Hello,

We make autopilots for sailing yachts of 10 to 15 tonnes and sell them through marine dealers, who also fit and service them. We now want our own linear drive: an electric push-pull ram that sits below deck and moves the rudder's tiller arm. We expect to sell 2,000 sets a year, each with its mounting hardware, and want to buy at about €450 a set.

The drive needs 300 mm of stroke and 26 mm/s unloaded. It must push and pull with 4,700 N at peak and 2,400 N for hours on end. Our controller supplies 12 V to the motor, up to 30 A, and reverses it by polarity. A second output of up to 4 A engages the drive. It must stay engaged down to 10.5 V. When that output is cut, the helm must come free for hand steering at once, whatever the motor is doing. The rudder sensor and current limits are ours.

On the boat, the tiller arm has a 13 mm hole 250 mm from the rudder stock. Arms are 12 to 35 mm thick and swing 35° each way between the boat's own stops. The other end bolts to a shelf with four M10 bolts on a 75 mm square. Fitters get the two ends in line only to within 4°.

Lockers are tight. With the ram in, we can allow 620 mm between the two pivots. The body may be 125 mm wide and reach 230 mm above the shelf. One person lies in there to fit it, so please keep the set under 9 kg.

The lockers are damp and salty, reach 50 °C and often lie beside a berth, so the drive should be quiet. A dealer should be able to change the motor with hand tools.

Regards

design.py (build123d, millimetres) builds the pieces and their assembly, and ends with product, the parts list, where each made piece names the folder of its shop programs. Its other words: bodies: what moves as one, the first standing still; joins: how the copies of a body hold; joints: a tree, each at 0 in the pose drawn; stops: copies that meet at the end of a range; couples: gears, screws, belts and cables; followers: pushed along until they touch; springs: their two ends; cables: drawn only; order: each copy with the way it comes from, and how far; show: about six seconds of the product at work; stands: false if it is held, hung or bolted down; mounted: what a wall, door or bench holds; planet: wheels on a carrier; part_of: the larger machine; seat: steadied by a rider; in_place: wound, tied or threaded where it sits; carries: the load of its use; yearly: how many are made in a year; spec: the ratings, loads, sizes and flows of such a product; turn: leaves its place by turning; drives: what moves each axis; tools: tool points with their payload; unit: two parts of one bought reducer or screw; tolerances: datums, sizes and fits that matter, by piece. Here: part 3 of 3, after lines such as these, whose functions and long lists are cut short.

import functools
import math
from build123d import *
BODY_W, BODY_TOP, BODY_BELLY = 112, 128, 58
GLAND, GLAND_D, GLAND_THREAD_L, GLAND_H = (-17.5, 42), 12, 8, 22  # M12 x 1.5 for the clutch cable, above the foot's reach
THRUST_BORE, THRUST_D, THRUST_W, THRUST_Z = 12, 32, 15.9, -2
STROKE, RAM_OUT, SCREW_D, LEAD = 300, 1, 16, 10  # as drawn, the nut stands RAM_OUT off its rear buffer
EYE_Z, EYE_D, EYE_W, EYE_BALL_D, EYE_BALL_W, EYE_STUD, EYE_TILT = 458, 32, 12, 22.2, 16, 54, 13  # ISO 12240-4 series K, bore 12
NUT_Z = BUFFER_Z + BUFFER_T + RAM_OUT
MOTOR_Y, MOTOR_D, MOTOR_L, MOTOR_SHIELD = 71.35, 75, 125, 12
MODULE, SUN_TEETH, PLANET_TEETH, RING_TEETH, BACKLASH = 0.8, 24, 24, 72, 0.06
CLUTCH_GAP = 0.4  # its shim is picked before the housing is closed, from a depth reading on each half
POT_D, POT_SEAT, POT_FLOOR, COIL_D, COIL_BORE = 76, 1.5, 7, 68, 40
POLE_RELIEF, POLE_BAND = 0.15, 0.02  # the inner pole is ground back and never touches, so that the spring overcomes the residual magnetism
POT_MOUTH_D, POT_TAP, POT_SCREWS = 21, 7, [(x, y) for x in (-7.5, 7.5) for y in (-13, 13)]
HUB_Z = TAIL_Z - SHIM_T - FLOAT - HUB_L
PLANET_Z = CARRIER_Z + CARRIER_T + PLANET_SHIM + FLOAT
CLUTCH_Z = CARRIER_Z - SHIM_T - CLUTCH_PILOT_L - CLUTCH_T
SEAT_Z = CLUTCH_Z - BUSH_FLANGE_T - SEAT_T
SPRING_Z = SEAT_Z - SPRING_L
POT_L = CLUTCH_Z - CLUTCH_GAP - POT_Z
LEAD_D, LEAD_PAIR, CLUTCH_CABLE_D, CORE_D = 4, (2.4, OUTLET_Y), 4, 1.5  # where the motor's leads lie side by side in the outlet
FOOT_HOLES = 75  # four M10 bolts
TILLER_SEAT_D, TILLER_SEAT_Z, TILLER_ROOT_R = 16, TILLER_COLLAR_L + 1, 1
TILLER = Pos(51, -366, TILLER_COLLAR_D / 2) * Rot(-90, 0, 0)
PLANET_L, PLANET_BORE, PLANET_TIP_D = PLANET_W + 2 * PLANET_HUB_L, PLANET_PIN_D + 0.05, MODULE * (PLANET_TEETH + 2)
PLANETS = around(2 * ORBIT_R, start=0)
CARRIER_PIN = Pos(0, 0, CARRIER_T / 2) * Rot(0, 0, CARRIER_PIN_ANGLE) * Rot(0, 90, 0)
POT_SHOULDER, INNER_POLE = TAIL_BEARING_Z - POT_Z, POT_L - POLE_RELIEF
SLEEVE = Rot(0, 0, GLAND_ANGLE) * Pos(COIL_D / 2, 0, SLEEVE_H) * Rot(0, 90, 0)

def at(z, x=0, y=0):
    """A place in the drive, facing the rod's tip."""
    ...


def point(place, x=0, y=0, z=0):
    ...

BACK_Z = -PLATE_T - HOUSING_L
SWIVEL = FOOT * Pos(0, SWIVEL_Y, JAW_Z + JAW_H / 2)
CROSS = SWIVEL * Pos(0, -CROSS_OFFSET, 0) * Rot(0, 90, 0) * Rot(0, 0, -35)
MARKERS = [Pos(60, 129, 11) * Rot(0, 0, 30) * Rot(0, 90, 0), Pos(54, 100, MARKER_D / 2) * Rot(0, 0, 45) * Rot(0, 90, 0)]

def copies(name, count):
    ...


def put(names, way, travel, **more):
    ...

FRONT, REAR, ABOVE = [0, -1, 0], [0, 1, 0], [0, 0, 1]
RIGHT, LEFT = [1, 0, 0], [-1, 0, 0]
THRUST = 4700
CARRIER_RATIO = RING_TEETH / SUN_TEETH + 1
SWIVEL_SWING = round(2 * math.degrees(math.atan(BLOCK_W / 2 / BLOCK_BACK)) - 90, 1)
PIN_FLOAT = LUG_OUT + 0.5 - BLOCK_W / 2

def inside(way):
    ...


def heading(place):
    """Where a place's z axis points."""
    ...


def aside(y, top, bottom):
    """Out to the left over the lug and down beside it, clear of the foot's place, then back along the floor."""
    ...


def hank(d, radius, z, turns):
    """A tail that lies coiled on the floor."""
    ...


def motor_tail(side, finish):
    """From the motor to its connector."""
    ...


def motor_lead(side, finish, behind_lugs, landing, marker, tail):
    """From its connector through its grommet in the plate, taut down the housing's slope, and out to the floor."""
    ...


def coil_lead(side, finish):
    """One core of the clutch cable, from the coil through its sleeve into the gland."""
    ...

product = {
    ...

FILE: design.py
    "joints": [
        {"name": "ram", "type": "slide", "on": "frame", "moves": "ram", "at": point(at(NUT_Z)), "axis": FRONT, "range": [-RAM_OUT, STROKE - RAM_OUT]},
        {"name": "rod end", "type": "ball", "on": "ram", "moves": "eye", "at": point(at(EYE_Z)), "axis": RIGHT, "range": {"tilt": [-EYE_TILT, EYE_TILT], "lean": [-EYE_TILT, EYE_TILT], "turn": [-180, 180]}},
        {"name": "screw", "type": "hinge", "on": "frame", "moves": "screw", "at": point(at(THRUST_Z + THRUST_W / 2)), "axis": REAR},
        *[{"name": f"planet {k + 1}", "type": "hinge", "on": "screw", "moves": f"planet {k + 1}", "at": point(at(PLANET_Z + PLANET_L / 2, x, y)), "axis": REAR} for k, (x, y) in enumerate(PLANETS)],
        {"name": "sun", "type": "hinge", "on": "frame", "moves": "sun", "at": point(at(HUB_Z)), "axis": REAR},
        {"name": "rotor", "type": "hinge", "on": "frame", "moves": "rotor", "at": point(at(0, 0, MOTOR_Y)), "axis": REAR},
        # The coil pulls the plate onto the magnet, which holds the ring for the ratios below; released, the ring also spins on its bush and the helm is free
        {"name": "clutch", "type": "slide", "on": "frame", "moves": "ring", "at": point(at(CLUTCH_Z)), "axis": REAR, "range": [0, CLUTCH_GAP]},
        {"name": "spring seat", "type": "slide", "on": "screw", "moves": "seat", "at": point(at(SEAT_Z)), "axis": REAR, "range": [0, CLUTCH_GAP]},
        {"name": "foot swivel", "type": "hinge", "on": "frame", "moves": "block", "at": point(SWIVEL), "axis": ABOVE, "range": [-SWIVEL_SWING, SWIVEL_SWING]},
        # On the boat the housing's lugs take up the pin's slide, and the drive tilts on it some 10 degrees each way
        {"name": "cross pin", "type": "turn-slide", "on": "block", "moves": "pin", "at": point(CROSS), "axis": RIGHT, "range": {"slide": [-PIN_FLOAT, PIN_FLOAT], "turn": [-180, 180]}},
    ],
    "stops": [
        {"joint": "ram", "at": -RAM_OUT, "between": ["Ball nut-1", "Rear buffer-1"]}, {"joint": "ram", "at": STROKE - RAM_OUT, "between": ["Stop washer-1", "Front buffer-1"]},
        {"joint": "clutch", "at": 0, "between": ["Clutch washer-1", "Shaft spacer-3"]}, {"joint": "clutch", "at": CLUTCH_GAP, "between": ["Clutch plate-1", "Magnet pot-1"]},
        *[{"joint": "foot swivel", "at": side * SWIVEL_SWING, "between": ["Swivel block-1", "Mounting foot-1"]} for side in (-1, 1)],
    ],
    "couples": [
        {"follows": "screw", "drive": "ram", "ratio": 360 / LEAD, "between": ["Ball screw-1", "Ball nut-1"], "unit": True},
        *[{"follows": f"planet {k + 1}", "drive": "screw", "ratio": -RING_TEETH / PLANET_TEETH, "between": [name, "Ring gear-1"], "planet": True} for k, name in enumerate(copies("Planet gear", 4))],
        {"follows": "sun", "drive": "screw", "ratio": CARRIER_RATIO, "between": ["Sun gear-1", "Planet gear-1"], "planet": True},
        {"follows": "rotor", "drive": "sun", "between": ["Motor pulley-1", "Large pulley-1"], "belt": "Belt-1"},  # 80 to 16 teeth, so 5 and not the ratio of the drums
    ],
    "followers": [{"joint": "spring seat", "between": ["Spring seat-1", "Clutch bush-1"], "toward": -1}],
    "springs": [{"copy": "Release spring-1", "from": ["screw", point(at(SPRING_Z))], "to": ["seat", point(at(SEAT_Z))]}],
    "drives": [{"joint": "ram", "by": ["Motor can-1", "Motor rotor-1"], "rated": 2400, "peak": THRUST, "speed": 26, "brake": False}],
    "tools": [{"on": "Rod end ball-1", "at": point(at(EYE_Z)), "payload_kg": 0}],
    # Motor rail: 12 V from the autopilot's controller, reversed by polarity, 6 A usual and 17 A at peak thrust; red and black leads of 4 mm2.
    # Clutch rail: 12 V 1.6 A from the controller's 4 A clutch output, by the two-core cable; cutting it frees the helm and is the safety stop.
    # Fuses and current limit are in the controller. The motor leads are drawn taut from the front as the housing closes, so their slack lies under the cover.
    "cables": [
        motor_tail(1, "red plastic"), motor_lead(1, "red plastic", 121, [30, 122, 18], MARKERS[0], hank(LEAD_D, 46, 2, 2)),
        motor_tail(-1, "black plastic"), motor_lead(-1, "black plastic", 116, [26, 96, 3], MARKERS[1], [["frame", [82, 135, 2], [0.35, 1, 0]], *hank(LEAD_D, 52, 2, 2)]),
        coil_lead(1, "brown plastic"), coil_lead(-1, "blue plastic"),
        {"d": CLUTCH_CABLE_D, "finish": "dark grey plastic", "through": [
            *inside([((*GLAND, BACK_Z + z), (0, 0, -1)) for z in (GLAND_THREAD_L - 3, -GLAND_H)]),
            *aside(127, BODY_BELLY + GLAND[1], 24), ["frame", [28, 152, 22], [1, 0.2, -0.3]], *hank(CLUTCH_CABLE_D, 40, 8, 3)]},
    ],
    "order": [
        {"put": ["Chassis plate-1"]},
        put(copies("Housing dowel", 2), FRONT, 15),  # pressed flush
        put(copies("Plate grommet", 2), FRONT, 12),
        put("Bearing holder-1", FRONT, 15),
        put("Rear buffer-1", FRONT, 12),
        put(["Ball screw-1", "Ball nut-1"], FRONT, 110),
        put(["Thrust bearing outer ring-1", "Thrust bearing inner ring-1"], REAR, 92),
        put("Bearing lock nut-1", REAR, 76),  # 20 N m, against a spanner on the screw's flats
        put("Bearing shim-1", REAR, 76),
        put("Bearing flange-1", REAR, 76),
        put(copies("Flange screw", 4), REAR, 15),
        put("Nut guide-1", FRONT, 380),
        put("Stop washer-1", FRONT, 340),
        put("Screw bush-1", FRONT, 15),
        put("Circlip-1", FRONT, 6),
        put("Push rod-1", FRONT, 335),
        put("Outer tube-1", FRONT, 430),
        {"group": "nose", "steps": [{"put": ["Nose cap-1"]}, put("Nose bush-1", REAR, 32), put("Front buffer-1", REAR, 8), put("Rod wiper-1", FRONT, 8)]},
        put("@nose", FRONT, 62),
        put("Rod plug-1", FRONT, 18),
        {"group": "rod end", "steps": [{"put": ["Rod end body-1", "Rod end ball-1"]}, put("Rod end nut-1", REAR, 36)]},
        put("@rod end", FRONT, 30),
        {"group": "motor", "steps": [{"put": ["Motor can-1", "Motor end shield-1", "Motor rotor-1"]}, put("Motor pulley-1", REAR, 22)]},
        put("@motor", FRONT, 40),
        put(copies("Motor washer", 3), REAR, 5),
        put(copies("Motor screw", 3), REAR, 20),
        put("Shaft spacer-1", REAR, 65),
        {"group": "pulley", "steps": [
            {"put": ["Large pulley-1"]}, put("Sun disc-1", REAR, 12), put(copies("Disc screw", 4), REAR, 14), put("Sun gear-1", REAR, 10), put("Pulley bush-1", FRONT, 20)]},  # an m5 mandrel sizes the bush last
        put("@pulley", REAR, 65),
        {"put": ["Belt-1"], "in_place": "wound"},  # looped over the small pulley's flange and slid onto the large one, then tensioned by the motor
        put("Shaft spacer-2", REAR, 30),
        {"group": "carrier", "steps": [
            {"put": ["Planet carrier-1"]}, put(copies("Planet pin", 4), FRONT, 12), put(copies("Planet washer", 4), FRONT, 16), put(copies("Planet gear", 4), FRONT, 16)]},  # grease holds them on
        put("@carrier", REAR, 42),
        put("Carrier pin-1", heading(at(0) * CARRIER_PIN), 42),
        put("Shaft spacer-3", REAR, 20),
        {"group": "ring", "steps": [
            {"put": ["Clutch plate-1"]}, put("Clutch bush-1", REAR, 10), put("Clutch washer-1", FRONT, 5), put("Ring gear-1", FRONT, 8), put(copies("Ring screw", 4), FRONT, 28)]},
        put("@ring", REAR, 44),

        put("Spring seat-1", REAR, 16),
        put("Release spring-1", REAR, 16),
        put("Shaft spacer-4", REAR, 12),
        put("Circlip-2", REAR, 10),
        {"group": "magnet", "steps": [{"put": ["Magnet pot-1"]}, put("Clutch coil-1", FRONT, 15), put("Coil lead grommet-1", heading(at(0) * SLEEVE), 8), put(["Tail bearing outer ring-1", "Tail bearing inner ring-1"], FRONT, 12)]},
        {"group": "housing", "steps": [
            {"put": ["Rear housing-1"]}, put("Lug bush-1", LEFT, 18), put("Lug bush-2", RIGHT, 18), put("Outlet grommet-1", REAR, 12), put("Cable gland-1", REAR, 12), put("Breather-1", REAR, 12),
            put("@magnet", FRONT, 75), put(copies("Magnet screw", 4), REAR, 45)]},
        put(copies("Cable tie", 2), ABOVE, 10),  # they are drawn shut round the leads in the open housing
        put("@housing", REAR, 70),
        *[put([f"Lead plug-{k}", f"Lead socket-{k}"], ABOVE, 15) for k in (1, 2)],  # connectors are crimped, and markers slid, onto their leads
        put(copies("Lead marker", 2), ABOVE, 10),
        put(copies("Housing washer", 4), FRONT, 5),
        put(copies("Housing screw", 4), FRONT, 24),
        put(copies("Cover pillar", 2), FRONT, 135),
        put("Front cover-1", FRONT, 480),
        put(copies("Cover screw", 2), FRONT, 20),
        put("Label-1", FRONT, 5),
        put("Mounting foot-1", ABOVE, 20),
        {"group": "block", "steps": [{"put": ["Swivel block-1"]}, put("Block bush-1", ABOVE, 15), put("Block bush-2", [0, 0, -1], 15)]},
        put("@block", FRONT, 30),
        put("Swivel pin-1", ABOVE, 70),
        put("Cross pin-1", RIGHT, 62),
        put("Cross pin washer-1", LEFT, 14), put("Cross pin washer-2", RIGHT, 14),
        put("Cross pin clip-1", heading(CROSS * Rot(0, 90, 0)), 24), put("Cross pin clip-2", heading(CROSS * Rot(0, -90, 0)), 24),
        {"group": "tiller pin", "steps": [  # on the boat the eye goes under Tiller washer-2
            {"put": ["Tiller pin-1"]}, put("Tiller washer-1", FRONT, 38), put("Tiller nut-1", FRONT, 18), put("Tiller washer-2", REAR, 28), put("Tiller clip-1", RIGHT, 24)]},
        put("@tiller pin", ABOVE, 20),
    ],
    "show": [
        {"move": {"clutch": CLUTCH_GAP}, "seconds": 0.3},
        {"move": {"ram": STROKE - RAM_OUT, "foot swivel": 12, "cross pin.turn": 20, "rod end.tilt": 10}, "seconds": 3, "steady": True},
        {"move": {"ram": 0, "foot swivel": -12, "cross pin.turn": -20, "rod end.tilt": -10}, "seconds": 3, "steady": True},
        {"move": {"clutch": 0, "foot swivel": 0, "cross pin.turn": 0, "rod end.tilt": 0}, "seconds": 0.5},
    ],
    "stands": False,
    "mounted": ["Rear housing-1", "Mounting foot-1", "Tiller pin-1"],  # only foot and tiller pin are bolted to the boat; the drive hangs between them by its lugs and its eye
    "part_of": "yacht's steering gear",
    "tolerances": {"Magnet pot": {"datums": [[(POT_D + COIL_D) / 4, 0, POT_L]], "features": [{"at": [(COIL_BORE + POT_MOUTH_D) / 4, 0, INNER_POLE], "place": POLE_BAND}]}},
    "carries": [{"on": [name], "newtons": THRUST, "way": way} for name in ("Rod end ball-1", "Swivel block-1") for way in (REAR, FRONT)],
    "spec": {
        "grams": 7800,
        "volts": 12, "watts": 72, "mates": [["Mounting foot-1", f"holes {FOOT_HOLES}"], ["Tiller pin-1", "M12"]],
        "loads": [
            {"on": "Tiller pin-1", "newtons": THRUST, "way": RIGHT, "at": point(TILLER, z=TILLER_SEAT_Z + EYE_BALL_W / 2)},
            {"on": "Cross pin-1", "newtons": THRUST, "way": FRONT, "at": point(CROSS)},
            *[{"on": name, "newtons": THRUST / 2, "way": REAR} for name in copies("Lug bush", 2)]],
    },
}
